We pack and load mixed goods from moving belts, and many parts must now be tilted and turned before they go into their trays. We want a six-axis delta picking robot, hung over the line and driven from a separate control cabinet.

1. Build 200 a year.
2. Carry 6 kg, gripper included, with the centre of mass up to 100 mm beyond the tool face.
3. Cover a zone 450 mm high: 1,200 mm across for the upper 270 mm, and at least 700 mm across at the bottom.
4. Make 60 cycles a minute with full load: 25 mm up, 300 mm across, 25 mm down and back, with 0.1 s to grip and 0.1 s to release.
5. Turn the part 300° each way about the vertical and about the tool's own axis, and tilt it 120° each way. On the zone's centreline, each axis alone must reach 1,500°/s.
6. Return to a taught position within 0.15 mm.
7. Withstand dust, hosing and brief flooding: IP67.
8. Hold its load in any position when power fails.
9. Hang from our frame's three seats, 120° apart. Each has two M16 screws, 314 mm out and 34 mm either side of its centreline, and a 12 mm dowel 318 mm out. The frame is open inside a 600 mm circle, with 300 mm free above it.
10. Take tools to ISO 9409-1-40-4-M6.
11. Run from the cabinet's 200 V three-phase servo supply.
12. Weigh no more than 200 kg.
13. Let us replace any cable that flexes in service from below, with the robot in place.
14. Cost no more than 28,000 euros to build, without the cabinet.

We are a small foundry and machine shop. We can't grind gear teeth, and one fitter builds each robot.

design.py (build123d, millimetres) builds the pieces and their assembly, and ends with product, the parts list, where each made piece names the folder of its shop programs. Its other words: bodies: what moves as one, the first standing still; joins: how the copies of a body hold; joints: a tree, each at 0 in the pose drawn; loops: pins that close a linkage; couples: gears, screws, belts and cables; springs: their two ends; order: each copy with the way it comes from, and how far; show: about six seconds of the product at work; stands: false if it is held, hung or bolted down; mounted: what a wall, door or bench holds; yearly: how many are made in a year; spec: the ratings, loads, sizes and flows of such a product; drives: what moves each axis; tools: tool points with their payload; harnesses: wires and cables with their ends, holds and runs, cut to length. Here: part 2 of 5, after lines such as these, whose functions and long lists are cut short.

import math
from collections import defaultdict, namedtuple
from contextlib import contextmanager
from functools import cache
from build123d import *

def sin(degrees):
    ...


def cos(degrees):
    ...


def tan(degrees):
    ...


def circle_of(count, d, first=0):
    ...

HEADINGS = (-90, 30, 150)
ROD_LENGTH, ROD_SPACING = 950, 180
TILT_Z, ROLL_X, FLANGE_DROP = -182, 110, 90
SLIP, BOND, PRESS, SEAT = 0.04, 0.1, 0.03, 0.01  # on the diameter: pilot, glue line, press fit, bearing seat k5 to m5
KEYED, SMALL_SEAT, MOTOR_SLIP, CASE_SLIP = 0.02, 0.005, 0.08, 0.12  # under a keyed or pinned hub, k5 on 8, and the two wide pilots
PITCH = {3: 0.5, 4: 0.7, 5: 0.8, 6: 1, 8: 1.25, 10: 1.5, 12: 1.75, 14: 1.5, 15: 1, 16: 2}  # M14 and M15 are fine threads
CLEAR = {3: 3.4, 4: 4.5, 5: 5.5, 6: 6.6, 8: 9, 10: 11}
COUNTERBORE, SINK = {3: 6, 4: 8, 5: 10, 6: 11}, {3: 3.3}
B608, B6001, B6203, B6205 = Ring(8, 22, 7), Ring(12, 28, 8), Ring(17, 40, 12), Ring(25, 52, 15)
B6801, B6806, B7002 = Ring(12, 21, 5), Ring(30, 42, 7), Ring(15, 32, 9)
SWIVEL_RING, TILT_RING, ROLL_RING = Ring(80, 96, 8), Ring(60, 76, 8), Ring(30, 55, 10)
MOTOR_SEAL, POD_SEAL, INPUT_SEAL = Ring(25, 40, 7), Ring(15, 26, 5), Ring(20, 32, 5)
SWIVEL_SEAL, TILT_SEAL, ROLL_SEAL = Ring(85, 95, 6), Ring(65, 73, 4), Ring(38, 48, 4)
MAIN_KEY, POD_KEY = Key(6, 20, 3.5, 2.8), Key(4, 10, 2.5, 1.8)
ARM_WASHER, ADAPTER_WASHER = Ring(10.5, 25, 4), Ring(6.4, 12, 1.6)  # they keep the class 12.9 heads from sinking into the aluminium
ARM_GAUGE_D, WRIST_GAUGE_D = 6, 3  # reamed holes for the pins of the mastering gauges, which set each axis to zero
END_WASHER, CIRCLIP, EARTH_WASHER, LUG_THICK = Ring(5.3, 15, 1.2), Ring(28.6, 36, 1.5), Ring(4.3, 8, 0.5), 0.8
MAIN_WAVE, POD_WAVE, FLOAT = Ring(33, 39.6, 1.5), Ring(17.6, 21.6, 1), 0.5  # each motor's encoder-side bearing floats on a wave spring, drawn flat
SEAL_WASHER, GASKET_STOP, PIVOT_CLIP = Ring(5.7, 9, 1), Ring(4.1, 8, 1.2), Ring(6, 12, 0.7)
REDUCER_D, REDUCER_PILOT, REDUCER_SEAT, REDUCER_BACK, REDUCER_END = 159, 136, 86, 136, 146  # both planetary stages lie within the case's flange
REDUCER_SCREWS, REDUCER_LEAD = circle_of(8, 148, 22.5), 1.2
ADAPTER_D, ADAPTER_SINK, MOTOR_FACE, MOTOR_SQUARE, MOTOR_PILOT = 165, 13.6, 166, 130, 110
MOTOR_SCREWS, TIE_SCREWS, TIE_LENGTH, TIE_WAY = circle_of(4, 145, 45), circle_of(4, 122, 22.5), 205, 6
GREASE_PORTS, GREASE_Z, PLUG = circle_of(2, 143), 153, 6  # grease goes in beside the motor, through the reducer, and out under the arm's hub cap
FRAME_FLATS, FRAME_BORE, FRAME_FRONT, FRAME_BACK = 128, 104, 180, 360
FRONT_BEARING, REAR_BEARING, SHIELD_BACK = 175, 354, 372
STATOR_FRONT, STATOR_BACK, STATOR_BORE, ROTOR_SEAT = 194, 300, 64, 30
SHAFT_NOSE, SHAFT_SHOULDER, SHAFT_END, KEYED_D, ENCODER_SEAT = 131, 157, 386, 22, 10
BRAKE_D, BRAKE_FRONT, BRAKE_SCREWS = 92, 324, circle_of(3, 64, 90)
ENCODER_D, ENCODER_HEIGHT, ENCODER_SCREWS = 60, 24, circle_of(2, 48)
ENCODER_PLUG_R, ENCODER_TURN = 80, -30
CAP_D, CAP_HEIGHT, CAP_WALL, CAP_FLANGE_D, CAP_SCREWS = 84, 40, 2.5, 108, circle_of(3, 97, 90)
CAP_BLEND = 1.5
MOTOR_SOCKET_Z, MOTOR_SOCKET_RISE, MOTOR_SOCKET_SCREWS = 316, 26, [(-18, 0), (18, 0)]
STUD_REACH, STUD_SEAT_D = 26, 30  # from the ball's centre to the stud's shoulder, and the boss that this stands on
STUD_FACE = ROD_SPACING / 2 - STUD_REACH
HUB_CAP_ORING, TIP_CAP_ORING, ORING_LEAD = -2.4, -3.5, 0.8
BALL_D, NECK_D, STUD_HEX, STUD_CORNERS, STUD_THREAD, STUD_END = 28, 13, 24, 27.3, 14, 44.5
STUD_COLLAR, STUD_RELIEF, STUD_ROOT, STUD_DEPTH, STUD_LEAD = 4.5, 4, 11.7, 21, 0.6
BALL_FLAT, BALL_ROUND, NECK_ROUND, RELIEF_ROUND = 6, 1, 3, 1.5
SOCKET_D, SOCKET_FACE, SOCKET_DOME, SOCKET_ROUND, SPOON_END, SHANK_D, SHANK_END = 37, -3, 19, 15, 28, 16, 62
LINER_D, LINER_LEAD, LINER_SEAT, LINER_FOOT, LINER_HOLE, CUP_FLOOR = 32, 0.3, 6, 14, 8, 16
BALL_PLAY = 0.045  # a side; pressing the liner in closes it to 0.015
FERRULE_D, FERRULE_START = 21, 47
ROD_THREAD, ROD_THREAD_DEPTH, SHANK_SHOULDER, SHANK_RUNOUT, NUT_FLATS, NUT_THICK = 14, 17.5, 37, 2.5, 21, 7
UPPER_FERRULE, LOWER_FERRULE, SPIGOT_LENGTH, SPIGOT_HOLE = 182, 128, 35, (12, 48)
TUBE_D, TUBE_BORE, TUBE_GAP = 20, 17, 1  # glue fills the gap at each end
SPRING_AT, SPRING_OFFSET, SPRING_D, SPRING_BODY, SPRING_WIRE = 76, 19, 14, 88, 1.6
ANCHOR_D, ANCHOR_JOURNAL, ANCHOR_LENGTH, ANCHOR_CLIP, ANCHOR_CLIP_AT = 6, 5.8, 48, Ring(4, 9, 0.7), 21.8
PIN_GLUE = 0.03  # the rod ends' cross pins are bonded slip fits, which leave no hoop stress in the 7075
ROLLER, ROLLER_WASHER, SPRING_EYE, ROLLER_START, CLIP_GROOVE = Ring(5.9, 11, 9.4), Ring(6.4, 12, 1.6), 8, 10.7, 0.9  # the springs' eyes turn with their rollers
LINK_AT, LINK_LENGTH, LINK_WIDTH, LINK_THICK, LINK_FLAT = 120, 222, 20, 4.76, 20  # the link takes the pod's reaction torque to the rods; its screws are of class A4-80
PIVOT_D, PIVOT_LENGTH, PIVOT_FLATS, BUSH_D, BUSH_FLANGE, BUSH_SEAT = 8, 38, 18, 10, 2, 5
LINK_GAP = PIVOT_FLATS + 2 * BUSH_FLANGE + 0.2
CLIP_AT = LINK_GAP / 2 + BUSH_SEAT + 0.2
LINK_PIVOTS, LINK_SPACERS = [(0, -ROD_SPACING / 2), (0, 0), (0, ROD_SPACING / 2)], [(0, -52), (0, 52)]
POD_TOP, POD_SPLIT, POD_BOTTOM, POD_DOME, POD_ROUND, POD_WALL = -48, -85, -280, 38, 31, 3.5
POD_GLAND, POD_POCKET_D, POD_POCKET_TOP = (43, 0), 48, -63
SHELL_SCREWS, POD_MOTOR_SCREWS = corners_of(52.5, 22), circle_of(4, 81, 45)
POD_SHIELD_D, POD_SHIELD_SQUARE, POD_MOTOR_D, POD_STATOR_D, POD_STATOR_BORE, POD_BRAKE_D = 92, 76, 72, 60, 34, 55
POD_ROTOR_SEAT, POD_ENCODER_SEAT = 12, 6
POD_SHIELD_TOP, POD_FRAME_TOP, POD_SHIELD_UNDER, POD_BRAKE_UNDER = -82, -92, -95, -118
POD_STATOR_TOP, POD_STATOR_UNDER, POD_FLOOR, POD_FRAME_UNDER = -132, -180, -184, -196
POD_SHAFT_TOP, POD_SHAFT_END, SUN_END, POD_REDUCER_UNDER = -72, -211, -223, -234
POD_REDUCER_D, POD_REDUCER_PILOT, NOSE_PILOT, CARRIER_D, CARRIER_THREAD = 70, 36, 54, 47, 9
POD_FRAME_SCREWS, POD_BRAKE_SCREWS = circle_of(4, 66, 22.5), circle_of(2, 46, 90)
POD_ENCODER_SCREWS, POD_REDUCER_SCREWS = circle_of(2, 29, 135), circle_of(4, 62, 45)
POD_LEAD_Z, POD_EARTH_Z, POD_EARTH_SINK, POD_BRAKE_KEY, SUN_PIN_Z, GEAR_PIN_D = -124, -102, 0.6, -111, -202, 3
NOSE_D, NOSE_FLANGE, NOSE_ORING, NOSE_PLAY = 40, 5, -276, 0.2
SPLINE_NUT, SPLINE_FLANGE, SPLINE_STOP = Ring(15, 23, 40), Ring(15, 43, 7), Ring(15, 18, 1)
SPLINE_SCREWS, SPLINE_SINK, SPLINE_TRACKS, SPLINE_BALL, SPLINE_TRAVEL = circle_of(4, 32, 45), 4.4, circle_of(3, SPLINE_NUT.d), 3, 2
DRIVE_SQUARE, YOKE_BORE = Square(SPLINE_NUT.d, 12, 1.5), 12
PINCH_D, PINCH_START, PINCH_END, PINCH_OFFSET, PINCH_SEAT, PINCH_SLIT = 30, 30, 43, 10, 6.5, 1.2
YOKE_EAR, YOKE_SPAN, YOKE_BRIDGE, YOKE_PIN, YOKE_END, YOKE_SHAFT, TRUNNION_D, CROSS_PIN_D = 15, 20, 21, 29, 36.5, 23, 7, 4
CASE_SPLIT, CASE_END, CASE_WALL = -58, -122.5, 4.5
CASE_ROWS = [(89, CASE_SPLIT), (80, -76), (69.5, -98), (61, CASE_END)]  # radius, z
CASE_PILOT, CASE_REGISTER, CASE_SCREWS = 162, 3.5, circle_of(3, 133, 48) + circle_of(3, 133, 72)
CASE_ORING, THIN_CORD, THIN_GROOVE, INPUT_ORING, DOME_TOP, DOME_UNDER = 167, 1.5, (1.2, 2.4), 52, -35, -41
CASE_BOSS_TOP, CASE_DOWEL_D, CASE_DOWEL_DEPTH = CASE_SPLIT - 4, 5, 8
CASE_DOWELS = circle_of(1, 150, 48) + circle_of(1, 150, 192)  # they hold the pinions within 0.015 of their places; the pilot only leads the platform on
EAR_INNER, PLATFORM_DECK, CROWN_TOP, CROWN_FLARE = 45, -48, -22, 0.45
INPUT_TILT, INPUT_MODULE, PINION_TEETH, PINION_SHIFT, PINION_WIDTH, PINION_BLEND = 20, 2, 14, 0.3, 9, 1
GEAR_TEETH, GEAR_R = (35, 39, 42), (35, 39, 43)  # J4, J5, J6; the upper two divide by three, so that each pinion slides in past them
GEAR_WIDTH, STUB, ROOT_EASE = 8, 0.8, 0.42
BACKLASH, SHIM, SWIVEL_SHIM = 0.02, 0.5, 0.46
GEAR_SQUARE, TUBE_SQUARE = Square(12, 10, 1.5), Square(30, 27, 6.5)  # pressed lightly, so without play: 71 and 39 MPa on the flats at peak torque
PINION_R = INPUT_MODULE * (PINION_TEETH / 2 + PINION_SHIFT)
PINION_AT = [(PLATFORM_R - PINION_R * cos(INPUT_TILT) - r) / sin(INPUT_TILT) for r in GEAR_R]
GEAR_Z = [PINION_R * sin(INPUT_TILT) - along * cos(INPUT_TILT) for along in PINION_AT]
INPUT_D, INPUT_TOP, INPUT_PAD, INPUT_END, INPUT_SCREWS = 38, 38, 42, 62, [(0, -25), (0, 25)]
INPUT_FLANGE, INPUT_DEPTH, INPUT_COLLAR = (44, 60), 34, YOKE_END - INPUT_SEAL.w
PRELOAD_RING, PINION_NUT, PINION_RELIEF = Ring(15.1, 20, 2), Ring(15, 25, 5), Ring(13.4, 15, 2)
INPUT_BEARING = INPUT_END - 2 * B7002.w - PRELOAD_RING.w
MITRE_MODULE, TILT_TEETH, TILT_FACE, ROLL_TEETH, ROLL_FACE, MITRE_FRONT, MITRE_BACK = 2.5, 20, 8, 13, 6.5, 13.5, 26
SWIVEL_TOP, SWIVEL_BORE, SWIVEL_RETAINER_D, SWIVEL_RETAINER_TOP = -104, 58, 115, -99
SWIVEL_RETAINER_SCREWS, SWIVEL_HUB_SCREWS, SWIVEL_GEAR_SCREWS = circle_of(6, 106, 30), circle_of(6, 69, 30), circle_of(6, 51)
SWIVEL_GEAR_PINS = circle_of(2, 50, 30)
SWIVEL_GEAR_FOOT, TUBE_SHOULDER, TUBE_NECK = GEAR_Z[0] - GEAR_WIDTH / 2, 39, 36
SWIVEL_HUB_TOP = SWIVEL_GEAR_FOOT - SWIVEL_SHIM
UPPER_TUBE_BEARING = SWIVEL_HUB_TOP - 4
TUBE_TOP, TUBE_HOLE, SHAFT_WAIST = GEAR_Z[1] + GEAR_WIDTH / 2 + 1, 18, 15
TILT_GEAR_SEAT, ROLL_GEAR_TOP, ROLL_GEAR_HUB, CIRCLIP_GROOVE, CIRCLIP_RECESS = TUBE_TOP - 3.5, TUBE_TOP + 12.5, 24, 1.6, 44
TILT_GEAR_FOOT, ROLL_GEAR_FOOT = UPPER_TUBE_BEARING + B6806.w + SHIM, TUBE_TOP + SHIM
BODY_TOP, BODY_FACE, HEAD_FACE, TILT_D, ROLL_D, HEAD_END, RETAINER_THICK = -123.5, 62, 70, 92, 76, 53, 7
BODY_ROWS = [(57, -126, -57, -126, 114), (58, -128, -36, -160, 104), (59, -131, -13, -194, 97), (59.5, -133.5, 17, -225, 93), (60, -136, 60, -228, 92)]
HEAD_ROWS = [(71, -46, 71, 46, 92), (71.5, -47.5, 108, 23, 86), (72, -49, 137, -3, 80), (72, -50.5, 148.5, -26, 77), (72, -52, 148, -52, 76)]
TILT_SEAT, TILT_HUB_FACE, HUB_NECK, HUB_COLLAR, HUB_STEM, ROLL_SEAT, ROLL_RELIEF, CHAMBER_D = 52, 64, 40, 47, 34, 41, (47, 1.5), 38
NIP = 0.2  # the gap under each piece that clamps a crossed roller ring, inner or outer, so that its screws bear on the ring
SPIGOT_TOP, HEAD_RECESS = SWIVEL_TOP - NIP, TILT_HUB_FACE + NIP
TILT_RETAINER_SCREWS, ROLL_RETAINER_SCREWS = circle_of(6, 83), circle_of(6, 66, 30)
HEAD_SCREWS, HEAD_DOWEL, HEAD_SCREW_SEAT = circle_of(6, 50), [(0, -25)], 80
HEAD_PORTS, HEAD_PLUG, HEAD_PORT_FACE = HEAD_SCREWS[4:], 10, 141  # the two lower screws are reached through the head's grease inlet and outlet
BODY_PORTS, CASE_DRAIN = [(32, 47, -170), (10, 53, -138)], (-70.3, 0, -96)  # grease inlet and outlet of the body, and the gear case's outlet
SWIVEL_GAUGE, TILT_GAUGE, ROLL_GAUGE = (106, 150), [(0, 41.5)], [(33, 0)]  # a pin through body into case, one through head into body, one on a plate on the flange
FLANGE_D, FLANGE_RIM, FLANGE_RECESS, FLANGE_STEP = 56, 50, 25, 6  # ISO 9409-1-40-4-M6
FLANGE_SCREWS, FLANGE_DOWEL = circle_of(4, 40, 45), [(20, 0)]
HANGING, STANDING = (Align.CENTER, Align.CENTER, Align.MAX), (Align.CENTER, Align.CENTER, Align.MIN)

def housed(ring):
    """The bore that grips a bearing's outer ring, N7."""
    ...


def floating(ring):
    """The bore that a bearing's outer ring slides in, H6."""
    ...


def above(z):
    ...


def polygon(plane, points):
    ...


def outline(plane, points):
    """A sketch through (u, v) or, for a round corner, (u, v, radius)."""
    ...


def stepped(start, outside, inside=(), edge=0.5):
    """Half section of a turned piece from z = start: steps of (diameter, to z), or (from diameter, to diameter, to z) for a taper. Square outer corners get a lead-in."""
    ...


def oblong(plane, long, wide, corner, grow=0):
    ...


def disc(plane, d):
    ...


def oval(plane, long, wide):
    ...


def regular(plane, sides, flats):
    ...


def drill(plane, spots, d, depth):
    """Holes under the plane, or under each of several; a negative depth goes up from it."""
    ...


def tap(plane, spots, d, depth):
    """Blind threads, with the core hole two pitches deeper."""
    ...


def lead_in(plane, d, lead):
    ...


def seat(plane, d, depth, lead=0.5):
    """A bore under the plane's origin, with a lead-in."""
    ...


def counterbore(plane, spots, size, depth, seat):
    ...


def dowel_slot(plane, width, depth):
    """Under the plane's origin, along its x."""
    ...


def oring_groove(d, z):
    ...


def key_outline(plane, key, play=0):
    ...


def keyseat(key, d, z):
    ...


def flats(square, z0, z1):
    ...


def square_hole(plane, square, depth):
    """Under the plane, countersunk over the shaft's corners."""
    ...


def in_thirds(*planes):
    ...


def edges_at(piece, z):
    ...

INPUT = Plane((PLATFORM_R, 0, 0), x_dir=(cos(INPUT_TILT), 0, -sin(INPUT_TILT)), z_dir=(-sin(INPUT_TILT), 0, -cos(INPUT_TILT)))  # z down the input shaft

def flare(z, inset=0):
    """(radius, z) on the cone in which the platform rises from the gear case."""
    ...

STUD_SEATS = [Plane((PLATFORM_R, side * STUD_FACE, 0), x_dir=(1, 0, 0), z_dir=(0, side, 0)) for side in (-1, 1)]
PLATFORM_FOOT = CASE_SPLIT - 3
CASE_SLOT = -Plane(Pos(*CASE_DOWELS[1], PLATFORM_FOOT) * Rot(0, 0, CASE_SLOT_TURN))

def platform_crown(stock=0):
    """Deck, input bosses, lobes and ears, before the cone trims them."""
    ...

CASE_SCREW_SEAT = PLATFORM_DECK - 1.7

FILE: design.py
def make_platform():
    pilot = CASE_PILOT - CASE_SLIP
    with BuildPart() as platform:
        add(platform_crown())
        revolve(polygon(Plane.XZ, [(0, PLATFORM_FOOT - 1), (CASE_ROWS[0][0], PLATFORM_FOOT - 1), flare(CASE_SPLIT), flare(20), (0, 20)]), Axis.Z, mode=Mode.INTERSECT)
        revolve(stepped(CASE_SPLIT - 4, [(200, CASE_SPLIT)], [(pilot - 3, pilot, PLATFORM_FOOT + 0.5), (pilot, CASE_SPLIT)], edge=0), Axis.Z, mode=Mode.SUBTRACT)
        counterbore(above(0), CASE_SCREWS, 5, 70, -CASE_SCREW_SEAT)
        pads = in_thirds(INPUT.offset(INPUT_PAD))
        for pad in pads:
            seat(-pad, INPUT_D, INPUT_DEPTH, ORING_LEAD)
        drill(above(DOME_TOP), [(0, 0)], PLUG, DOME_TOP - DOME_UNDER)
        tap(pads, INPUT_SCREWS, 4, -9)
        for face in in_thirds(*STUD_SEATS):
            seat(face, STUD_THREAD, STUD_FACE - EAR_INNER, STUD_LEAD)
        drill(above(PLATFORM_FOOT), CASE_DOWELS[:1], CASE_DOWEL_D + SEAT, -CASE_DOWEL_DEPTH)
        dowel_slot(CASE_SLOT, CASE_DOWEL_D + SEAT, CASE_DOWEL_DEPTH)
    return platform.part


CASE_FLOOR = SWIVEL_TOP + 1
DRAIN = Plane(CASE_DRAIN, z_dir=(-cos(23), 0, -sin(23)))
CASE_GAUGE = circle_of(1, SWIVEL_GAUGE[0], SWIVEL_GAUGE[1] - HEADINGS[0])


def case_section(inset, top, bottom):
    with BuildSketch(Plane.XZ) as sketch:
        with BuildLine():
            rows = [(r - inset, z) for r, z in CASE_ROWS]
            Spline(rows)
            Polyline(rows[0], (rows[0][0] + 0.2, CASE_SPLIT + 5), (0, CASE_SPLIT + 5), (0, CASE_END - 5), (rows[-1][0] - 0.2, CASE_END - 5), rows[-1])
        make_face()
        with Locations((0, (top + bottom) / 2)):
            Rectangle(400, top - bottom, mode=Mode.INTERSECT)
    return sketch.sketch


def case_casting(stock=0):
    with BuildPart() as room:
        revolve(case_section(CASE_WALL + 0.5, CASE_SPLIT + stock, CASE_FLOOR + 3), Axis.Z)
        revolve(stepped(CASE_FLOOR, [(CASE_PILOT - 5, CASE_PILOT - 3, CASE_SPLIT + 3)], edge=0), Axis.Z, mode=Mode.INTERSECT)
        for x, y in CASE_SCREWS:
            boss = Plane(Rot(0, 0, math.degrees(math.atan2(y, x))) * Pos(math.hypot(x, y) + 8, 0, CASE_BOSS_TOP))
            loft([oblong(boss, 28, 12, 5.5), oblong(boss.offset(-45), 28, 12, 5.5, 1.2)], mode=Mode.SUBTRACT)
    with BuildPart() as case:
        revolve(case_section(0, CASE_SPLIT + stock, CASE_END - stock), Axis.Z)
        add(room.part, mode=Mode.SUBTRACT)
    return case.part


def make_gear_case():
    ring = SWIVEL_RING
    with BuildPart() as case:
        add(case_casting())
        revolve(stepped(CASE_END, [(SWIVEL_SEAL.D + 1, SWIVEL_SEAL.D, CASE_END + 0.5), (SWIVEL_SEAL.D, CASE_END + SWIVEL_SEAL.w + 0.5), (ring.D - 5, SWIVEL_TOP - ring.w), (ring.D, CASE_FLOOR - 0.5),
                                   (ring.D, ring.D + 1, CASE_FLOOR), (SWIVEL_RETAINER_D + 2, CASE_FLOOR + 4)], edge=0), Axis.Z, mode=Mode.SUBTRACT)
        seat(above(CASE_SPLIT), CASE_PILOT, CASE_REGISTER)
        (deep, wide), middle = THIN_GROOVE, CASE_ORING + THIN_CORD
        revolve(stepped(CASE_SPLIT - deep, [(middle + wide, CASE_SPLIT)], [(middle - wide, CASE_SPLIT)], edge=0), Axis.Z, mode=Mode.SUBTRACT)
        tap(above(CASE_BOSS_TOP), CASE_SCREWS, 5, 13)
        drill(above(CASE_BOSS_TOP), CASE_DOWELS, CASE_DOWEL_D - 2 * SEAT, CASE_DOWEL_DEPTH)
        tap(above(CASE_FLOOR), SWIVEL_RETAINER_SCREWS, 4, 9)
        drill(DRAIN.offset(1), [(0, 0)], PLUG, PLUG + 1)
        drill(above(CASE_END), CASE_GAUGE, WRIST_GAUGE_D, -2 * WRIST_GAUGE_D)
    return case.part


def elbow_sections(rows):
    """Ovals that fan round the inside of a bend."""
    sections = []
    for x0, z0, x1, z1, width in rows:
        inner, outer = Vector(x0, 0, z0), Vector(x1, 0, z1)
        way = (inner - outer).normalized()
        sections.append(oval(Plane((inner + outer) / 2, x_dir=way, z_dir=way.cross(Vector(0, 1, 0))), (inner - outer).length, width))
    return sections


def along_tilt(x, z=TILT_Z):
    return Plane((x, 0, z), x_dir=(0, 1, 0), z_dir=(1, 0, 0))


@cache
def body_skin():
    with BuildPart() as skin:
        loft(elbow_sections(BODY_ROWS))
    return skin.part


@cache
def head_skin():
    with BuildPart() as skin:
        loft(elbow_sections(HEAD_ROWS))
    return skin.part


def lying(section):
    """A half section about z, laid along the J5 axis."""
    return along_tilt(0, 0).location * section


def body_room():
    """The gear chamber"""
    with BuildPart() as room:
        loft([oval(Plane(Pos((x + 41) / 2, 0, z)), 41 - x, width) for x, z, width in ((-46, -131, 96), (-29, -161, 84), (-7, -192, 66))])
        revolve(stepped(TILT_Z + 5, [(20, 55, TILT_Z + 22), (55, SWIVEL_TOP + 4)], edge=0), Axis.Z)
        revolve(Pos(0, 0, TILT_Z) * lying(stepped(4, [(20, 68, 28), (68, BODY_FACE + 4)], edge=0)), Axis((0, 0, TILT_Z), (1, 0, 0)))
    return room.part


def body_elbow(stock=0):
    top, *_, side = elbow_sections(BODY_ROWS)
    with BuildPart() as elbow:
        add(body_skin())
        extrude(top, BODY_TOP + stock - BODY_ROWS[0][1], dir=(0, 0, 1))
        extrude(side, BODY_FACE + stock - BODY_ROWS[-1][0], dir=(1, 0, 0))
    return elbow.part


BODY_PORT_FACES = [Plane(spot, z_dir=(0, 1, 0)) for spot in BODY_PORTS]


def make_wrist_body():
    with BuildPart() as body:
        add(body_elbow())
        revolve(stepped(BODY_TOP - 1, [(SWIVEL_SEAL.d, SWIVEL_TOP - SWIVEL_RING.w), (SWIVEL_RING.d + SEAT, SPIGOT_TOP)]), Axis.Z)
        add(body_room(), mode=Mode.SUBTRACT)
        seat(above(SPIGOT_TOP), SWIVEL_BORE, SWIVEL_RING.w + 1)
        seat(along_tilt(BODY_FACE), TILT_RING.D, BODY_FACE - TILT_SEAT)
        tap(above(SPIGOT_TOP), SWIVEL_HUB_SCREWS, 4, 12)
        tap(along_tilt(BODY_FACE), TILT_RETAINER_SCREWS, 3, 7)
        drill([face.offset(2) for face in BODY_PORT_FACES], [(0, 0)], PLUG, 19)
        drill(above(BODY_TOP), circle_of(1, *SWIVEL_GAUGE), WRIST_GAUGE_D, 14)
        drill(along_tilt(BODY_FACE), TILT_GAUGE, WRIST_GAUGE_D, 2 * WRIST_GAUGE_D)
    return body.part


ROLL = Plane((ROLL_X, 0, 0), x_dir=(1, 0, 0), z_dir=(0, 0, -1))  # z toward the tool


def head_room():
    """The gear chamber"""
    with BuildPart() as room:
        revolve(lying(stepped(TILT_SEAT, [(CHAMBER_D, ROLL_X - 13), (CHAMBER_D, 12, ROLL_X)], edge=0)), Axis.X)
        revolve(ROLL.location * stepped(2, [(17, CHAMBER_D + 2, 13.5), (CHAMBER_D + 2, HEAD_END + 4)], edge=0), Axis(ROLL.origin, ROLL.z_dir))
    return room.part


def head_elbow(stock=0):
    side, *_, end = elbow_sections(HEAD_ROWS)
    with BuildPart() as elbow:
        add(head_skin())
        extrude(side, HEAD_ROWS[0][0] + stock - HEAD_FACE, dir=(-1, 0, 0))
        extrude(end, HEAD_END + stock + HEAD_ROWS[-1][1], dir=(0, 0, -1))
    return elbow.part


def make_wrist_head():
    neck = TILT_SEAT + TILT_RING.w
    with BuildPart() as head:
        add(head_elbow())
        extrude(disc(along_tilt(neck, 0), TILT_SEAL.d), HEAD_FACE - neck)
        add(head_room(), mode=Mode.SUBTRACT)
        seat(-along_tilt(neck, 0), TILT_RING.d + 0.02, HEAD_RECESS - neck)
        seat(ROLL.offset(HEAD_END), ROLL_RING.D, HEAD_END - ROLL_SEAT)
        drill(ROLL.offset(ROLL_SEAT), [(0, 0)], *ROLL_RELIEF)
        counterbore(along_tilt(2 * HEAD_SCREW_SEAT, 0), HEAD_SCREWS, 4, 2 * HEAD_SCREW_SEAT - TILT_HUB_FACE, HEAD_SCREW_SEAT)
        ports = along_tilt(HEAD_PORT_FACE, 0)
        for d, depth in ((HEAD_PLUG + 1, -10), (HEAD_PLUG, HEAD_PLUG + 2.5), (HEAD_PLUG - PITCH[HEAD_PLUG], 27)):
            drill(ports, HEAD_PORTS, d, depth)
        drill(along_tilt(HEAD_RECESS, 0), HEAD_DOWEL, 4.02, -7)
        tap(ROLL.offset(HEAD_END), ROLL_RETAINER_SCREWS, 3, 7)
        drill(along_tilt(HEAD_FACE, 0), TILT_GAUGE, WRIST_GAUGE_D, -12)
        drill(ROLL.offset(HEAD_END), ROLL_GAUGE, WRIST_GAUGE_D, 2 * WRIST_GAUGE_D)
    return head.part


# ---- Gearing of the wrist
def spaced(first, last, count=10):
    return [first + (last - first) * k / (count - 1) for k in range(count)]


def involute(angle):
    return math.tan(angle) - angle


def conical_gap(axis, rise):
    """One flank of a conical involute gear from root to tip, as (radius, degrees from the gap's middle), so far above its middle."""
    r, pressure = INPUT_MODULE * GEAR_TEETH[axis] / 2, math.atan(tan(20) * cos(INPUT_TILT))
    shift = GEAR_R[axis] - r + rise * tan(INPUT_TILT)
    half = (math.pi * INPUT_MODULE / 2 - 2 * shift * math.tan(pressure) + BACKLASH / 2) / (2 * r)
    radii = [r + shift + k * INPUT_MODULE / cos(INPUT_TILT) for k in spaced(-1, STUB)]
    return [(q, math.degrees(half - involute(pressure) + involute(math.acos(min(1, r * math.cos(pressure) / q))))) for q in radii]


def toothed(z, teeth, flank, first):
    """A gear's outline from the flank of one gap; that gap lies at the angle first."""
    edges = []
    for k in range(teeth):
        at = lambda i, side, step=0: (flank[i][0] * cos(a := first + 360 * (k + step) / teeth + side * flank[i][1]), flank[i][0] * sin(a), z)
        edges += [Edge.make_spline([at(i, side) for i in range(len(flank))], parameters=list(range(len(flank)))) for side in (-1, 1)]
        edges += [Edge.make_line(at(0, -1), at(0, 1)), Edge.make_line(at(-1, 1), at(-1, -1, 1))]
    return Face(Wire(edges))


def conical_teeth(axis):
    return [toothed(GEAR_Z[axis] + rise, GEAR_TEETH[axis], conical_gap(axis, rise), HEADINGS[axis]) for rise in (-GEAR_WIDTH / 2, 0, GEAR_WIDTH / 2)]


def make_swivel_gear():
    with BuildPart() as gear:
        loft(conical_teeth(0))
        seat(-above(SWIVEL_GEAR_FOOT), B6806.D + 0.02, GEAR_WIDTH)
        counterbore(above(SWIVEL_GEAR_FOOT + GEAR_WIDTH), SWIVEL_GEAR_SCREWS, 3, GEAR_WIDTH, SINK[3])
        drill(above(SWIVEL_GEAR_FOOT), SWIVEL_GEAR_PINS, GEAR_PIN_D, -GEAR_WIDTH)
    return gear.part


def make_swivel_shim():
    with BuildPart() as shim:
        Cylinder(SWIVEL_BORE / 2, SWIVEL_SHIM, align=STANDING)
        drill(Plane.XY, [(0, 0)], B6806.D + 0.5, -SWIVEL_SHIM)
        drill(Plane.XY, SWIVEL_GEAR_SCREWS + SWIVEL_GEAR_PINS, CLEAR[3], -SWIVEL_SHIM)
    return shim.part


def make_tilt_gear():
    with BuildPart() as gear:
        loft(conical_teeth(1))
        revolve(stepped(TILT_GEAR_FOOT, [(37, TILT_GEAR_FOOT + 1), (40, GEAR_Z[1])]), Axis.Z)
        square_hole(-above(TILT_GEAR_FOOT), TUBE_SQUARE, 20)
        drill(above(TILT_GEAR_SEAT - SHIM), [(0, 0)], CIRCLIP_RECESS, -5)
    return gear.part


def make_roll_gear():
    with BuildPart() as gear:
        loft(conical_teeth(2))
        revolve(stepped(ROLL_GEAR_FOOT, [(17.5, GEAR_Z[2]), (ROLL_GEAR_HUB, ROLL_GEAR_TOP)], edge=0.3), Axis.Z)
        square_hole(-above(ROLL_GEAR_FOOT), GEAR_SQUARE, 20)
    return gear.part


PINION_THREAD = YOKE_END + 0.2, INPUT_BEARING - PINION_RELIEF.w / 2


def pinion_blank(axis):
    start = PINION_AT[axis] - PINION_WIDTH / 2
    return stepped(YOKE_SHAFT, [(YOKE_BORE - KEYED, PINION_THREAD[0]), (PINION_NUT.d, PINION_THREAD[1]), (PINION_RELIEF.d, PINION_THREAD[1] + PINION_RELIEF.w), (B7002.d + SEAT, INPUT_END),
                                (18.5, start), (2 * (PINION_R + STUB * INPUT_MODULE), start + PINION_WIDTH)], edge=0.3)


def pinion_gap():
    """One flank from root to tip, as (radius, degrees from the gap's middle)."""
    r, pressure = INPUT_MODULE * PINION_TEETH / 2, math.radians(20)
    half = (INPUT_MODULE * (math.pi / 2 - 2 * PINION_SHIFT * tan(20)) + BACKLASH / 2) / (2 * r)
    radii = spaced(PINION_R - 1.25 * INPUT_MODULE, PINION_R + INPUT_MODULE)
    return [(q, math.degrees(half - involute(pressure) + involute(math.acos(min(1, r * cos(20) / q))))) for q in radii]


def pinion(axis):
    with BuildPart() as shaft:
        revolve(pinion_blank(axis), Axis.Z)
        fillet(min(edges_at(shaft, PINION_AT[axis] - PINION_WIDTH / 2), key=lambda edge: edge.length), PINION_BLEND)
        extrude(toothed(0, PINION_TEETH, pinion_gap(), 180 / PINION_TEETH), 100, dir=(0, 0, 1), mode=Mode.INTERSECT)
        drill(Plane((0, YOKE_BORE, YOKE_PIN), z_dir=(0, 1, 0)), [(0, 0)], CROSS_PIN_D, 2 * YOKE_BORE)
    return shaft.part


def make_swivel_pinion():
    return pinion(0)


def make_tilt_pinion():
    return pinion(1)


def make_roll_pinion():
    return pinion(2)


def on_cone(teeth, height, along=1):
    """(radius, z) on a mitre gear with its apex at the origin: height in modules over the pitch cone, along as a share of the cone distance."""
    r, rise = MITRE_MODULE * teeth / 2, height * MITRE_MODULE * sin(45)
    return along * (r + rise), along * (r - rise)


def mitre_flank(teeth):
    """Points of a spherical involute at the heel from root to tip, on the +y flank of the gap that lies on +x."""
    base, reach = math.asin(sin(45) * cos(20)), MITRE_MODULE * teeth / 2 / sin(45)

    def roll(cone):
        arc = math.acos(min(1, math.cos(cone) / math.cos(base)))
        return arc / math.sin(base) - math.atan(math.tan(arc) / math.sin(base))

    points = []
    for height in (-1.1, *spaced(-0.97, 1)):
        cone = math.atan2(*on_cone(teeth, height))
        turn = (math.pi + BACKLASH / MITRE_MODULE) / (2 * teeth) + roll(cone) - roll(math.pi / 4)
        ray = Vector(math.sin(cone) * math.cos(turn), math.sin(cone) * math.sin(turn), math.cos(cone))
        points.append(ray * (reach / ray.dot(Vector(sin(45), 0, cos(45)))))
    return points


def toe_share(teeth, face):
    return 1 - face * sin(45) / (MITRE_MODULE * teeth / 2)


def mitre_rim(teeth, face):
    """The blank's corners from the toe's root over the tips to the heel's root."""
    toe = toe_share(teeth, face)
    return [on_cone(teeth, -1.45, toe), on_cone(teeth, STUB, toe), on_cone(teeth, STUB), on_cone(teeth, -1.6)]


def mitre_gaps(teeth, face, first):
    def section(share):
        root, *near = [p * share for p in mitre_flank(teeth)]
        floor = [Vector(root.X, side * (root.Y - ROOT_EASE * share), root.Z) for side in (-1, 1)]
        far = [Vector(p.X, -p.Y, p.Z) for p in near]
        crest = Vector(on_cone(teeth, 2, share)[0], 0, on_cone(teeth, 2, share)[1])
        return Wire([Edge.make_spline(near), Edge.make_line(near[-1], crest), Edge.make_line(crest, far[-1]), Edge.make_spline(far[::-1]),
                     *map(Edge.make_line, [far[0], *floor], [*floor, near[0]])])

    gap = Solid.make_loft([section(toe_share(teeth, face) - 0.04), section(1.03)], ruled=True)
    add([Rot(0, 0, first + 360 * k / teeth) * gap for k in range(teeth)], mode=Mode.SUBTRACT)


def mitre_blank():
    rim, r, back = mitre_rim(ROLL_TEETH, ROLL_FACE), GEAR_SQUARE.flats / 2 - 0.1, MITRE_BACK - SHIM
    rim[0] = (sum(rim[0]) - MITRE_FRONT, MITRE_FRONT)
    with BuildPart() as blank:
        revolve(polygon(Plane.XZ, [(r, MITRE_FRONT), *rim, (11, rim[-1][1]), (11, back - 1), (8.75, back - 1), (8.75, back), (r, back)]), Axis.Z)
        square_hole(above(back), GEAR_SQUARE, back)
    return blank.part


def make_mitre_gear():
    with BuildPart() as gear:
        add(mitre_blank())
        mitre_gaps(ROLL_TEETH, ROLL_FACE, 180)
    return gear.part


def tilt_blank(outside, end, far):
    """A mitre gear on a hollow shaft, with a bearing seat for the roll train at each end."""
    rim, mouth = mitre_rim(TILT_TEETH, TILT_FACE), floating(B6001) / 2
    with BuildPart() as blank:
        revolve(polygon(Plane.XZ, [(mouth, MITRE_BACK), (mouth + 0.5, MITRE_BACK - 0.5), (mouth + 0.5, rim[0][1]), *rim, (mouth, rim[-1][1])]), Axis.Z)
        revolve(stepped(MITRE_BACK, outside, [(floating(B6001), MITRE_BACK + B6001.w), (TUBE_HOLE, end - far.w), (floating(far), end)]), Axis.Z)
        for floor, ring, depth in ((MITRE_BACK + B6001.w, B6001, -1), (end - far.w, far, 1)):
            drill(above(floor), [(0, 0)], ring.D - 4, depth)
    return blank.part


def tube_blank():
    groove, top = TILT_GEAR_SEAT - TILT_Z, TUBE_TOP - TILT_Z
    with BuildPart() as blank:
        add(tilt_blank([(TUBE_NECK, TUBE_SHOULDER - SHIM), (B6806.d + SMALL_SEAT, TUBE_STEP), (TUBE_SQUARE.d - KEYED, top)], top, B6801))
        revolve(stepped(groove, [(40, groove + CIRCLIP_GROOVE)], [(CIRCLIP.d, groove + CIRCLIP_GROOVE)], edge=0), Axis.Z, mode=Mode.SUBTRACT)
    return blank.part

TUBE_STEP = UPPER_TUBE_BEARING + B6806.w - TILT_Z


def make_tilt_tube():
    with BuildPart() as tube:
        add(tube_blank())
        mitre_gaps(TILT_TEETH, TILT_FACE, 180 / TILT_TEETH)
        flats(TUBE_SQUARE, TUBE_STEP, TUBE_TOP - TILT_Z)
    return tube.part


def hub_blank():
    end = ROLL_X - MITRE_BACK
    return tilt_blank([(HUB_NECK, HUB_COLLAR), (65, TILT_SEAT), (TILT_RING.d + SEAT, TILT_HUB_FACE), (HUB_STEM, end)], end, B6001)


def make_tilt_hub():
    with BuildPart() as hub:
        add(hub_blank())
        mitre_gaps(TILT_TEETH, TILT_FACE, 0)
        tap(above(TILT_HUB_FACE), HEAD_SCREWS, 4, 10)
        drill(above(TILT_HUB_FACE), HEAD_DOWEL, 4, 6)
    return hub.part


SHAFT_START, WAIST_START = MITRE_FRONT + 0.5, MITRE_BACK + B6001.w + SHIM


def gear_shaft(far, bearing, end):
    """The bearings' outer rings slide in their seats; a shim at the waist leaves the shaft 0.01 of end float."""
    corners, journal = GEAR_SQUARE.d - KEYED, B6001.d + SMALL_SEAT
    with BuildPart() as shaft:
        revolve(stepped(SHAFT_START, [(corners, MITRE_BACK), (journal, WAIST_START), (SHAFT_WAIST, bearing - far.w), (journal, bearing), (corners, end - 0.5)], edge=0.3), Axis.Z)
        flats(GEAR_SQUARE, SHAFT_START, MITRE_BACK)
        flats(GEAR_SQUARE, bearing, end)
        tap([-above(SHAFT_START), above(end - 0.5)], [(0, 0)], 5, 10)
    return shaft.part


def make_roll_shaft():
    return gear_shaft(B6801, TUBE_TOP - TILT_Z, ROLL_GEAR_TOP - TILT_Z)


def make_cross_shaft():
    return gear_shaft(B6001, ROLL_X - MITRE_BACK, ROLL_X - MITRE_FRONT)


def make_swivel_hub():
    foot = TILT_Z + TUBE_SHOULDER
    with BuildPart() as hub:
        revolve(stepped(foot, [(50, SWIVEL_TOP - 8), (SWIVEL_BORE - SLIP, SWIVEL_TOP), (85, SWIVEL_RETAINER_TOP), (SWIVEL_BORE, SWIVEL_HUB_TOP)],
                        [(floating(B6806), foot + B6806.w), (38.5, UPPER_TUBE_BEARING), (floating(B6806), SWIVEL_HUB_TOP)]), Axis.Z)
        drill(above(SWIVEL_RETAINER_TOP), SWIVEL_HUB_SCREWS, CLEAR[4], SWIVEL_RETAINER_TOP - SWIVEL_TOP)
        tap(above(SWIVEL_HUB_TOP), SWIVEL_GEAR_SCREWS, 3, 8.5)
        drill(above(SWIVEL_HUB_TOP), SWIVEL_GEAR_PINS, GEAR_PIN_D, 6)
    return hub.part


def make_swivel_retainer():
    with BuildPart() as ring:
        revolve(stepped(SWIVEL_TOP, [(SWIVEL_RING.D - 0.2, CASE_FLOOR + NIP), (SWIVEL_RETAINER_D, SWIVEL_RETAINER_TOP)], [(SWIVEL_RING.D - 6, SWIVEL_RETAINER_TOP)], edge=0.3), Axis.Z)
        drill(above(SWIVEL_RETAINER_TOP), SWIVEL_RETAINER_SCREWS, CLEAR[4], 5)
    return ring.part


def seal_retainer(d, bearing, seal, screws, gauge):
    with BuildPart() as ring:
        revolve(stepped(-2, [(bearing.D - SLIP, NIP), (d, RETAINER_THICK)], [(seal.D - 3, RETAINER_THICK - seal.w), (seal.D, RETAINER_THICK)], edge=0.3), Axis.Z)
        counterbore(above(RETAINER_THICK), screws, 3, RETAINER_THICK, SINK[3])
        drill(above(RETAINER_THICK), gauge, CLEAR[WRIST_GAUGE_D], RETAINER_THICK)
    return ring.part


def make_tilt_retainer():
    return seal_retainer(TILT_D, TILT_RING, TILT_SEAL, TILT_RETAINER_SCREWS, TILT_GAUGE)


def make_roll_retainer():
    return seal_retainer(ROLL_D, ROLL_RING, ROLL_SEAL, ROLL_RETAINER_SCREWS, ROLL_GAUGE)


def make_flange_spacer():
    with BuildPart() as spacer:
        revolve(stepped(MITRE_BACK, [(20, 36, ROLL_SEAT - 5), (36, ROLL_SEAT)], [(GEAR_SQUARE.d + 0.2, ROLL_SEAT)]), Axis.Z)
    return spacer.part


def make_tool_flange():
    with BuildPart() as flange:
        revolve(stepped(SHAFT_START, [(GEAR_SQUARE.d - KEYED, ROLL_SEAT + 0.3), (ROLL_RING.d + SEAT, ROLL_SEAT + ROLL_RING.w), (ROLL_SEAL.d, HEAD_END + RETAINER_THICK + 1),
                                      (FLANGE_D, FLANGE_DROP - FLANGE_STEP), (FLANGE_RIM - 0.02, FLANGE_DROP)]), Axis.Z)
        seat(above(FLANGE_DROP), FLANGE_RECESS, FLANGE_STEP)
        tap(above(FLANGE_DROP), FLANGE_SCREWS, 6, 10)
        drill(above(FLANGE_DROP), FLANGE_DOWEL, 6, 8)
        tap(-above(SHAFT_START), [(0, 0)], 5, 10)
        flats(GEAR_SQUARE, SHAFT_START, MITRE_BACK)
    return flange.part


def make_input_housing():
    bore, barrel = floating(B7002), INPUT_D - KEYED  # g6, in a seat that is bored H7
    with BuildPart() as housing:
        revolve(stepped(INPUT_COLLAR, [(INPUT_D, INPUT_TOP), (INPUT_FLANGE[1], INPUT_PAD), (barrel, INPUT_END)], [(bore, INPUT_BEARING + B7002.w), (B7002.D - 4, INPUT_END - B7002.w), (bore, INPUT_END)]), Axis.Z)
        oring_groove(INPUT_D, INPUT_ORING)
        Box(INPUT_FLANGE[0], 100, 200, mode=Mode.INTERSECT)
        drill(above(INPUT_PAD), INPUT_SCREWS, CLEAR[4], INPUT_PAD - INPUT_TOP)
    return housing.part


# ---- Shoulder motor
PILOT_FRONT = MOTOR_FACE - MOTOR_SEAL.w
MOTOR_ORING, REDUCER_ORINGS = PILOT_FRONT + 3.5, (REDUCER_SEAT - 8, REDUCER_BACK + 5)
NOSE_KEY, BRAKE_KEY = SHAFT_NOSE + 13, BRAKE_FRONT + 13
GREASE_WAYS = [Plane((x, y, GREASE_Z), z_dir=(x, y, 0)) for x, y in circle_of(len(GREASE_PORTS), ADAPTER_D)]


def make_motor_adapter():
    with BuildPart() as adapter:
        revolve(stepped(REDUCER_BACK, [(ADAPTER_D, MOTOR_FACE)], [(REDUCER_PILOT, REDUCER_END + 1), (MOTOR_PILOT, MOTOR_FACE)], edge=1), Axis.Z)
        drill(above(MOTOR_FACE), REDUCER_SCREWS, CLEAR[6], MOTOR_FACE - REDUCER_BACK)
        drill(above(MOTOR_FACE), REDUCER_SCREWS, ADAPTER_WASHER.D + 1, ADAPTER_SINK)
        tap(above(MOTOR_FACE), MOTOR_SCREWS, 8, 13)
        drill(above(MOTOR_FACE), GREASE_PORTS, 4, MOTOR_FACE - GREASE_Z)
        tap(above(MOTOR_FACE), GREASE_PORTS, PLUG, 8)
        drill(GREASE_WAYS, [(0, 0)], PLUG - PITCH[PLUG], (ADAPTER_D - MOTOR_PILOT) / 2 + 1)
        drill(GREASE_WAYS, [(0, 0)], PLUG, 8)
    return adapter.part


def make_front_shield():
    back = FRONT_BEARING + B6205.w
    with BuildPart() as shield:
        revolve(stepped(PILOT_FRONT, [(MOTOR_PILOT - MOTOR_SLIP, MOTOR_FACE), (ADAPTER_D, FRAME_FRONT), (MOTOR_PILOT - MOTOR_SLIP, back)],
                        [(MOTOR_SEAL.D, MOTOR_FACE), (36, FRONT_BEARING - 2), (45, FRONT_BEARING), (housed(B6205), back)]), Axis.Z)
        oring_groove(MOTOR_PILOT, MOTOR_ORING)
        Box(MOTOR_SQUARE, MOTOR_SQUARE, 2 * back, mode=Mode.INTERSECT)
        drill(above(FRAME_FRONT), MOTOR_SCREWS, CLEAR[8], FRAME_FRONT - MOTOR_FACE)
        drill(above(FRAME_FRONT), TIE_SCREWS, 5, FRAME_FRONT - MOTOR_FACE)
    return shield.part


MOTOR_SOCKET = Plane((0, -FRAME_FLATS / 2, MOTOR_SOCKET_Z), x_dir=(1, 0, 0), z_dir=(0, -1, 0))


def make_motor_frame():
    with BuildPart() as frame:
        extrude(regular(above(FRAME_FRONT), 8, FRAME_FLATS), FRAME_BACK - FRAME_FRONT)
        drill(above(FRAME_BACK), [(0, 0)], FRAME_BORE, FRAME_BACK)
        drill(above(FRAME_BACK), TIE_SCREWS, TIE_WAY, FRAME_BACK)
        seat(-above(FRAME_FRONT), MOTOR_PILOT, STATOR_BACK - FRAME_FRONT)
        seat(above(FRAME_BACK), MOTOR_PILOT, FRAME_BACK - REAR_BEARING + 1)
        drill(MOTOR_SOCKET, [(0, 0)], 20, 15)
        tap(MOTOR_SOCKET, MOTOR_SOCKET_SCREWS, 3, 8)
    return frame.part


def make_rear_shield():
    with BuildPart() as shield:
        revolve(stepped(REAR_BEARING, [(MOTOR_PILOT - MOTOR_SLIP, FRAME_BACK), (FRAME_FLATS + 4, SHIELD_BACK)], [(floating(B6203), REAR_BEARING + FLOAT + B6203.w + MAIN_WAVE.w), (34, SHIELD_BACK)]), Axis.Z)
        drill(above(SHIELD_BACK), TIE_SCREWS, CLEAR[5], SHIELD_BACK - FRAME_BACK)
        drill(above(SHIELD_BACK), BRAKE_SCREWS, 5, SHIELD_BACK - REAR_BEARING)
        tap(above(SHIELD_BACK), ENCODER_SCREWS + CAP_SCREWS, 4, 9)
    return shield.part


def make_motor_shaft():
    with BuildPart() as shaft:
        revolve(stepped(SHAFT_NOSE, [(KEYED_D - KEYED, SHAFT_SHOULDER), (B6205.d + SEAT, FRONT_BEARING + B6205.w), (ROTOR_SEAT - SLIP, STATOR_BACK - 4), (36, BRAKE_FRONT),
                                     (KEYED_D - KEYED, REAR_BEARING + FLOAT), (B6203.d + SEAT, SHIELD_BACK), (ENCODER_SEAT, ENCODER_SEAT - 1.4, SHAFT_END)]), Axis.Z)
        keyseat(MAIN_KEY, KEYED_D, NOSE_KEY)
        keyseat(MAIN_KEY, KEYED_D, BRAKE_KEY)
        tap(-above(SHAFT_NOSE), [(0, 0)], 6, 14)
        tap(above(SHAFT_END), [(0, 0)], 4, 9)
    return shaft.part


def cap_body(wall=0):
    r, top = CAP_D / 2 - wall, CAP_HEIGHT - wall
    return outline(Plane.XZ, [(0, 0), (r, 0), (r - top * tan(2.5), top, 8 - wall), (0, top)])


def cap_notch():
    with BuildPart() as notch:
        extrude(polygon(Plane.XZ.offset(CAP_D / 2 - 8), [(-11, 0), (11, 0), (9, 21), (-9, 21)]), 30)
    return notch.part


def cap_skin():
    with BuildPart() as skin:
        revolve(cap_body(), Axis.Z)
        Cylinder(CAP_FLANGE_D / 2, CAP_WALL, align=STANDING)
        fillet(min(edges_at(skin, CAP_WALL), key=lambda edge: edge.length), CAP_BLEND)
    return skin.part


def make_encoder_cap():
    with BuildPart() as cap:
        add(cap_skin())
        revolve(cap_body(CAP_WALL), Axis.Z, mode=Mode.SUBTRACT)
        fillet(min(edges_at(cap, 0), key=lambda edge: edge.length), CAP_BLEND + CAP_WALL)
        add(Rot(0, 0, ENCODER_TURN) * cap_notch(), mode=Mode.SUBTRACT)
        drill(Plane.XY, CAP_SCREWS, CLEAR[4], -CAP_WALL)
    return cap.part


# ---- Forearm
def stud_section():
    r, collar, relief, corner = BALL_D / 2, STUD_REACH - STUD_COLLAR, STUD_ROOT / 2, STUD_CORNERS / 2
    neck, pole = (NECK_D / 2, math.sqrt(r * r - NECK_D ** 2 / 4)), (BALL_FLAT / 2, -math.sqrt(r * r - BALL_FLAT ** 2 / 4))
    ramp = (relief, STUD_REACH + STUD_RELIEF - 1.5)
    with BuildSketch() as section:
        with BuildLine():
            ThreePointArc(pole, (r, 0), neck)
            Polyline(neck, (NECK_D / 2, collar), (corner - 1, collar), (corner, collar + 1), (corner, STUD_REACH), (relief, STUD_REACH), ramp,
                     (STUD_THREAD / 2, STUD_REACH + STUD_RELIEF), (STUD_THREAD / 2, STUD_END - 1.2), (relief, STUD_END), (0, STUD_END), (0, pole[1]), pole)
        make_face()
        for spot, radius in ((neck, BALL_ROUND), ((NECK_D / 2, collar), NECK_ROUND), ((relief, STUD_REACH), RELIEF_ROUND), (ramp, RELIEF_ROUND)):
            fillet(section.vertices().sort_by_distance((*spot, 0))[0], radius)
    return Plane.XZ * section.face()


def make_ball_stud():
    with BuildPart() as stud:
        revolve(stud_section(), Axis.Z)
        collar = above(STUD_REACH - STUD_COLLAR)
        extrude(disc(collar, 2 * STUD_HEX) - regular(collar, 6, STUD_HEX), STUD_COLLAR, mode=Mode.SUBTRACT)
    return stud.part


def socket_room():
    with BuildPart() as room:
        revolve(stepped(SOCKET_FACE - 0.5, [(LINER_D - 1, LINER_SEAT + 1), (LINER_D - 1, LINER_FOOT + 2, CUP_FLOOR - 0.5)], edge=0), Axis.Z)
    return room.part


def socket_casting(stock=0):
    """A spoon: its neck is flat on the open side, where the stud's collar passes as the rod swings."""
    r = SOCKET_D / 2
    with BuildPart() as socket:
        revolve(outline(Plane.XY, [(10, 0), (10, 12), (SPOON_END - 2, SHANK_D / 2, 30), (SHANK_END + stock, SHANK_D / 2), (SHANK_END + stock, 0)]), Axis.X)
        revolve(outline(Plane.XZ, [(0, SOCKET_FACE), (r, SOCKET_FACE), (r, SOCKET_DOME, SOCKET_ROUND), (0, SOCKET_DOME)]), Axis.Z)
        extrude(outline(Plane.XZ, [(0, SOCKET_FACE), (SPOON_END, SOCKET_FACE, 5), (SHANK_SHOULDER, -SHANK_D / 2 - 0.3), (SHANK_SHOULDER, -r), (0, -r)]), r, both=True, mode=Mode.SUBTRACT)
        add(socket_room(), mode=Mode.SUBTRACT)
    return socket.part


def make_ball_socket():
    with BuildPart() as socket:
        add(socket_casting())
        seat(-above(SOCKET_FACE), LINER_D, LINER_SEAT + 1 - SOCKET_FACE, 0.3)
        drill(above(CUP_FLOOR), [(0, 0)], LINER_FOOT + 2, 1)
        shank = [(ROD_THREAD, SHANK_END - 1), (ROD_THREAD, ROD_THREAD - 2, SHANK_END)]
        revolve(lying(stepped(SHANK_SHOULDER, [(2 * SHANK_D, SHANK_END)], shank, edge=0)), Axis.X, mode=Mode.SUBTRACT)
    return socket.part


CUP_R, LINER_LIP = BALL_D / 2 + BALL_PLAY, SOCKET_FACE + LINER_LEAD
LINER_MOUTH = 2 * math.sqrt(CUP_R ** 2 - LINER_LIP ** 2)


def make_ball_liner():
    """It wraps past the ball's equator, so that a loaded ball can't roll out. It snaps on while it is free to stretch; the socket then backs its lip."""
    outside = LINER_D + 2 * PRESS
    with BuildPart() as liner:
        revolve(stepped(SOCKET_FACE, [(outside, LINER_SEAT), (outside, LINER_FOOT, CUP_FLOOR)], [(LINER_HOLE, CUP_FLOOR)], edge=0), Axis.Z)
        Sphere(CUP_R, mode=Mode.SUBTRACT)
        lead_in(-above(SOCKET_FACE), LINER_MOUTH, LINER_LEAD)
    return liner.part


def rod_end(length, pivot):
    tip = length + SPIGOT_LENGTH
    with BuildPart() as end:
        revolve(stepped(FERRULE_START, [(FERRULE_D, length), (TUBE_BORE - 2 * BOND, tip)]), Axis.Z)
        tap(-above(FERRULE_START), [(0, 0)], ROD_THREAD, ROD_THREAD_DEPTH)
        drill(above(tip), [(0, 0)], *SPIGOT_HOLE)
        drill(Plane.YZ.offset(FERRULE_D), [(0, SPRING_AT)], ANCHOR_D, 2 * FERRULE_D)
        if pivot:
            with Locations(*((side * (PIVOT_FLATS / 2 + 2), 0, LINK_AT) for side in (-1, 1))):
                Box(4, FERRULE_D, LINK_FLAT, mode=Mode.SUBTRACT)
            drill(Plane.YZ.offset(FERRULE_D), [(0, LINK_AT)], PIVOT_D + PIN_GLUE, 2 * FERRULE_D)
    return end.part


def make_upper_rod_end():
    return rod_end(UPPER_FERRULE, True)


def make_lower_rod_end():
    return rod_end(LOWER_FERRULE, False)


def make_spring_anchor():
    seat_end = FERRULE_D / 2
    with BuildPart() as anchor:
        revolve(stepped(0, [(ANCHOR_D - PIN_GLUE, seat_end - 1), (ANCHOR_D - PIN_GLUE, ANCHOR_JOURNAL, seat_end), (ANCHOR_JOURNAL, ANCHOR_CLIP_AT),
                            (ANCHOR_CLIP.d, ANCHOR_CLIP_AT + CLIP_GROOVE), (ANCHOR_JOURNAL, ANCHOR_LENGTH / 2)], edge=0), Axis.Z)
        mirror(about=Plane.XY)
    return anchor.part


def make_spring_roller():
    """The spring's eye slips over its open end; a washer and the clip shut it in."""
    end = ROLLER_START + ROLLER.w
    with BuildPart() as roller:
        revolve(stepped(ROLLER_START, [(ROLLER.D, SPRING_OFFSET - 1), (SPRING_EYE - SLIP, end - 0.3), (SPRING_EYE - SLIP, SPRING_EYE - 0.6, end)], [(ROLLER.d, end)], edge=0), Axis.Z)
    return roller.part


def make_cross_plate():
    with BuildPart() as plate:
        with BuildSketch():
            SlotOverall(LINK_LENGTH, LINK_WIDTH, rotation=90)
            with Locations((0, -27), (0, 27)):
                SlotOverall(26, 8, rotation=90, mode=Mode.SUBTRACT)
        extrude(amount=LINK_THICK)
        drill(Plane.XY, LINK_PIVOTS, BUSH_D, -LINK_THICK)
        drill(Plane.XY, LINK_SPACERS, CLEAR[5], -LINK_THICK)
    return plate.part


def make_link_spacer():
    with BuildPart() as spacer:
        revolve(stepped(-LINK_GAP / 2, [(12, LINK_GAP / 2)]), Axis.Z)
        drill(above(LINK_GAP / 2), [(0, 0)], 5, LINK_GAP)
    return spacer.part


# ---- Pod drive
DRIVE_END = LINK_AT - ROD_LENGTH + YOKE_SHAFT
SPLINE_END, DRIVE_TOP = POD_REDUCER_UNDER - SPLINE_NUT.w, POD_REDUCER_UNDER + SPLINE_TRAVEL + SPLINE_STOP.w + 1
PINCH = Plane((PINCH_OFFSET, -PINCH_SEAT, (PINCH_START + PINCH_END) / 2), z_dir=(0, -1, 0))
POD_LEADS = Plane((POD_MOTOR_D / 2, 0, POD_LEAD_Z), z_dir=(1, 0, 0))
POD_EARTH = Plane((POD_MOTOR_D / 2 - POD_EARTH_SINK, 0, POD_EARTH_Z), x_dir=(0, 1, 0), z_dir=(1, 0, 0))
SUN_PIN = Plane((8, 0, SUN_PIN_Z), z_dir=(1, 0, 0))


def make_pod_motor_frame():
    with BuildPart() as frame:
        revolve(stepped(POD_FRAME_UNDER, [(POD_MOTOR_D, POD_FRAME_TOP)], [(POD_REDUCER_PILOT, POD_FRAME_UNDER + 2.5), (18, POD_FLOOR - B608.w), (housed(B608), POD_FLOOR),
                                                                         (POD_STATOR_D - 4, POD_STATOR_UNDER), (POD_STATOR_D, POD_FRAME_TOP)], edge=0.3), Axis.Z)
        tap(above(POD_FRAME_TOP), POD_FRAME_SCREWS, 3, 7)
        tap(above(POD_FRAME_UNDER), POD_REDUCER_SCREWS, 4, -8)
        drill(POD_LEADS, [(0, 0)], 16, 10)
        drill(POD_EARTH, [(0, 0)], 14, -2)
        drill(POD_EARTH, [(0, 0)], 4, 8)
    return frame.part


def make_pod_motor_shield():
    with BuildPart() as shield:
        revolve(stepped(POD_SHIELD_UNDER, [(POD_STATOR_D - SLIP, POD_FRAME_TOP), (POD_SHIELD_D, POD_SPLIT), (POD_POCKET_D - SLIP, POD_SHIELD_TOP)],
                        [(floating(B608), POD_SHIELD_UNDER + FLOAT + B608.w + POD_WAVE.w), (18, POD_SHIELD_TOP)], edge=0.3), Axis.Z)
        Box(POD_SHIELD_SQUARE, POD_SHIELD_SQUARE, -2 * POD_SHIELD_UNDER, mode=Mode.INTERSECT)
        drill(above(POD_SPLIT), POD_MOTOR_SCREWS, CLEAR[4], POD_SPLIT - POD_FRAME_TOP)
        counterbore(above(POD_SPLIT), POD_FRAME_SCREWS, 3, POD_SPLIT - POD_FRAME_TOP, SINK[3])
        tap(above(POD_SHIELD_TOP), POD_ENCODER_SCREWS, 3, 7)
        tap(above(POD_SHIELD_UNDER), POD_BRAKE_SCREWS, 3, -8)
    return shield.part


def make_pod_motor_shaft():
    with BuildPart() as shaft:
        revolve(stepped(POD_SHAFT_END, [(B608.d - KEYED, POD_FLOOR - B608.w), (B608.d + SMALL_SEAT, POD_FLOOR), (POD_ROTOR_SEAT - SLIP, POD_STATOR_TOP - 2), (15, POD_BRAKE_UNDER),
                                        (POD_ROTOR_SEAT - SLIP, POD_SHIELD_UNDER + FLOAT), (B608.d + SMALL_SEAT, POD_SHIELD_TOP), (POD_ENCODER_SEAT - SLIP, POD_SHAFT_TOP)], edge=0.3), Axis.Z)
        keyseat(POD_KEY, POD_ROTOR_SEAT, POD_BRAKE_KEY)
        drill(SUN_PIN, [(0, 0)], GEAR_PIN_D, 16)
    return shaft.part


def make_pod_nose():
    """Piloted on the gearbox, it shuts the spline nut in with its grease, carries the shaft's seal and centres the shell."""
    top, flange = POD_REDUCER_UNDER, POD_REDUCER_UNDER - SPLINE_FLANGE.w
    with BuildPart() as nose:
        revolve(stepped(POD_BOTTOM, [(NOSE_D - 1.5, NOSE_D, POD_BOTTOM + 1.5), (NOSE_D, flange - 5), (NOSE_PILOT - 1, top - NOSE_FLANGE), (POD_REDUCER_D, top)],
                        [(POD_SEAL.D, POD_BOTTOM + POD_SEAL.w), (SPLINE_NUT.D + 1, SPLINE_END + 2), (NOSE_D - 7, flange - 1.5), (SPLINE_FLANGE.D + 2, top - 2.5), (NOSE_PILOT, top)]), Axis.Z)
        drill(above(top), POD_REDUCER_SCREWS, CLEAR[4], NOSE_FLANGE)
    return nose.part


# ---- Bought parts
def turned(start, outside, inside=(), edge=0):
    with BuildPart() as piece:
        revolve(stepped(start, outside, inside, edge), Axis.Z)
    return piece.part


def make_screw(d, length):
    head, key = {3: (5.5, 2.5), 4: (7, 3), 5: (8.5, 4), 6: (10, 5), 8: (13, 6), 10: (16, 8)}[d]
    with BuildPart() as screw:
        revolve(stepped(-length, [(d, 0), (head, 0.9 * d), (head, head - 0.2 * d, d)], edge=0), Axis.Z)
        extrude(regular(above(0.45 * d), 6, key), d, mode=Mode.SUBTRACT)
    return screw.part


def make_tie_bolt():
    return make_screw(5, TIE_LENGTH)


def make_earth_screw():
    return make_screw(4, 10)


def make_set_screw(d):
    with BuildPart() as screw:
        Cylinder(d / 2, d, align=HANGING)
        extrude(regular(Plane.XY, 6, d / 2), -0.375 * d, mode=Mode.SUBTRACT)
    return screw.part


def make_lock_nut():
    face, corners = NUT_FLATS - 0.2, NUT_FLATS / cos(30) + 0.1
    with BuildPart() as nut:
        extrude(regular(Plane.XY, 6, NUT_FLATS), NUT_THICK)
        revolve(stepped(0, [(face, corners, 1.3), (corners, NUT_THICK - 1.3), (corners, face, NUT_THICK)], [(ROD_THREAD, NUT_THICK)], edge=0), Axis.Z, mode=Mode.INTERSECT)
    return nut.part


def make_pinion_nut():
    d, outside, thick = PINION_NUT
    with BuildPart() as nut:
        revolve(stepped(0, [(outside, thick - 1.2), (outside, 21, thick)], [(d, thick)], edge=0), Axis.Z)
        with PolarLocations(outside / 2, 4):
            Box(4, 4, 2 * thick, mode=Mode.SUBTRACT)
    return nut.part


def make_pin(d, length, bore=0):
    return turned(0, [(d - 0.8, d, 0.4), (d, length - 0.4), (d, d - 0.8, length)], [(bore, length)])


def make_pivot_pin():
    outer, inner = PIVOT_LENGTH / 2 - CLIP_AT - PIVOT_CLIP.w - 0.05, PIVOT_LENGTH / 2 - CLIP_AT
    return turned(0, [(PIVOT_D - 0.8, PIVOT_D, 0.4), (PIVOT_D, outer), (PIVOT_CLIP.d, inner), (PIVOT_D, PIVOT_LENGTH - inner), (PIVOT_CLIP.d, PIVOT_LENGTH - outer),
                      (PIVOT_D, PIVOT_LENGTH - 0.4), (PIVOT_D, PIVOT_D - 0.8, PIVOT_LENGTH)])


def make_key(key):
    with BuildPart() as piece:
        extrude(key_outline(Plane.XY, key, 0.01), key.w)
    return piece.part


def make_washer(ring):
    return turned(0, [(ring.D, ring.w)], [(ring.d, ring.w)])


def make_clip(ring, gap):
    with BuildPart() as clip:
        add(make_washer(ring))
        with Locations((ring.D / 2, 0, 0)):
            Box(ring.D, gap, 10, mode=Mode.SUBTRACT)
    return clip.part


def make_inner_ring(ring):
    return turned(0, [(ring.d + 0.32 * (ring.D - ring.d), ring.w)], [(ring.d + 0.6, ring.d, 0.3), (ring.d, ring.w - 0.3), (ring.d, ring.d + 0.6, ring.w)])


def make_outer_ring(ring):
    race = 0.32 * (ring.D - ring.d)
    return turned(0, [(ring.D - 0.6, ring.D, 0.3), (ring.D, ring.w - 0.3), (ring.D, ring.D - 0.6, ring.w)], [(ring.D - race, 0.3), (ring.d + race + 0.1, ring.w - 0.3), (ring.D - race, ring.w)])


def make_seal(ring):
    return turned(0, [(ring.D, ring.w)], [(ring.d + 2, ring.d, ring.w / 2 - 0.4), (ring.d, ring.w / 2 + 0.4), (ring.d, ring.d + 2, ring.w)])


def make_oring(bore, cord):
    with BuildPart() as ring:
        Torus((bore + cord) / 2, cord / 2)
    return ring.part
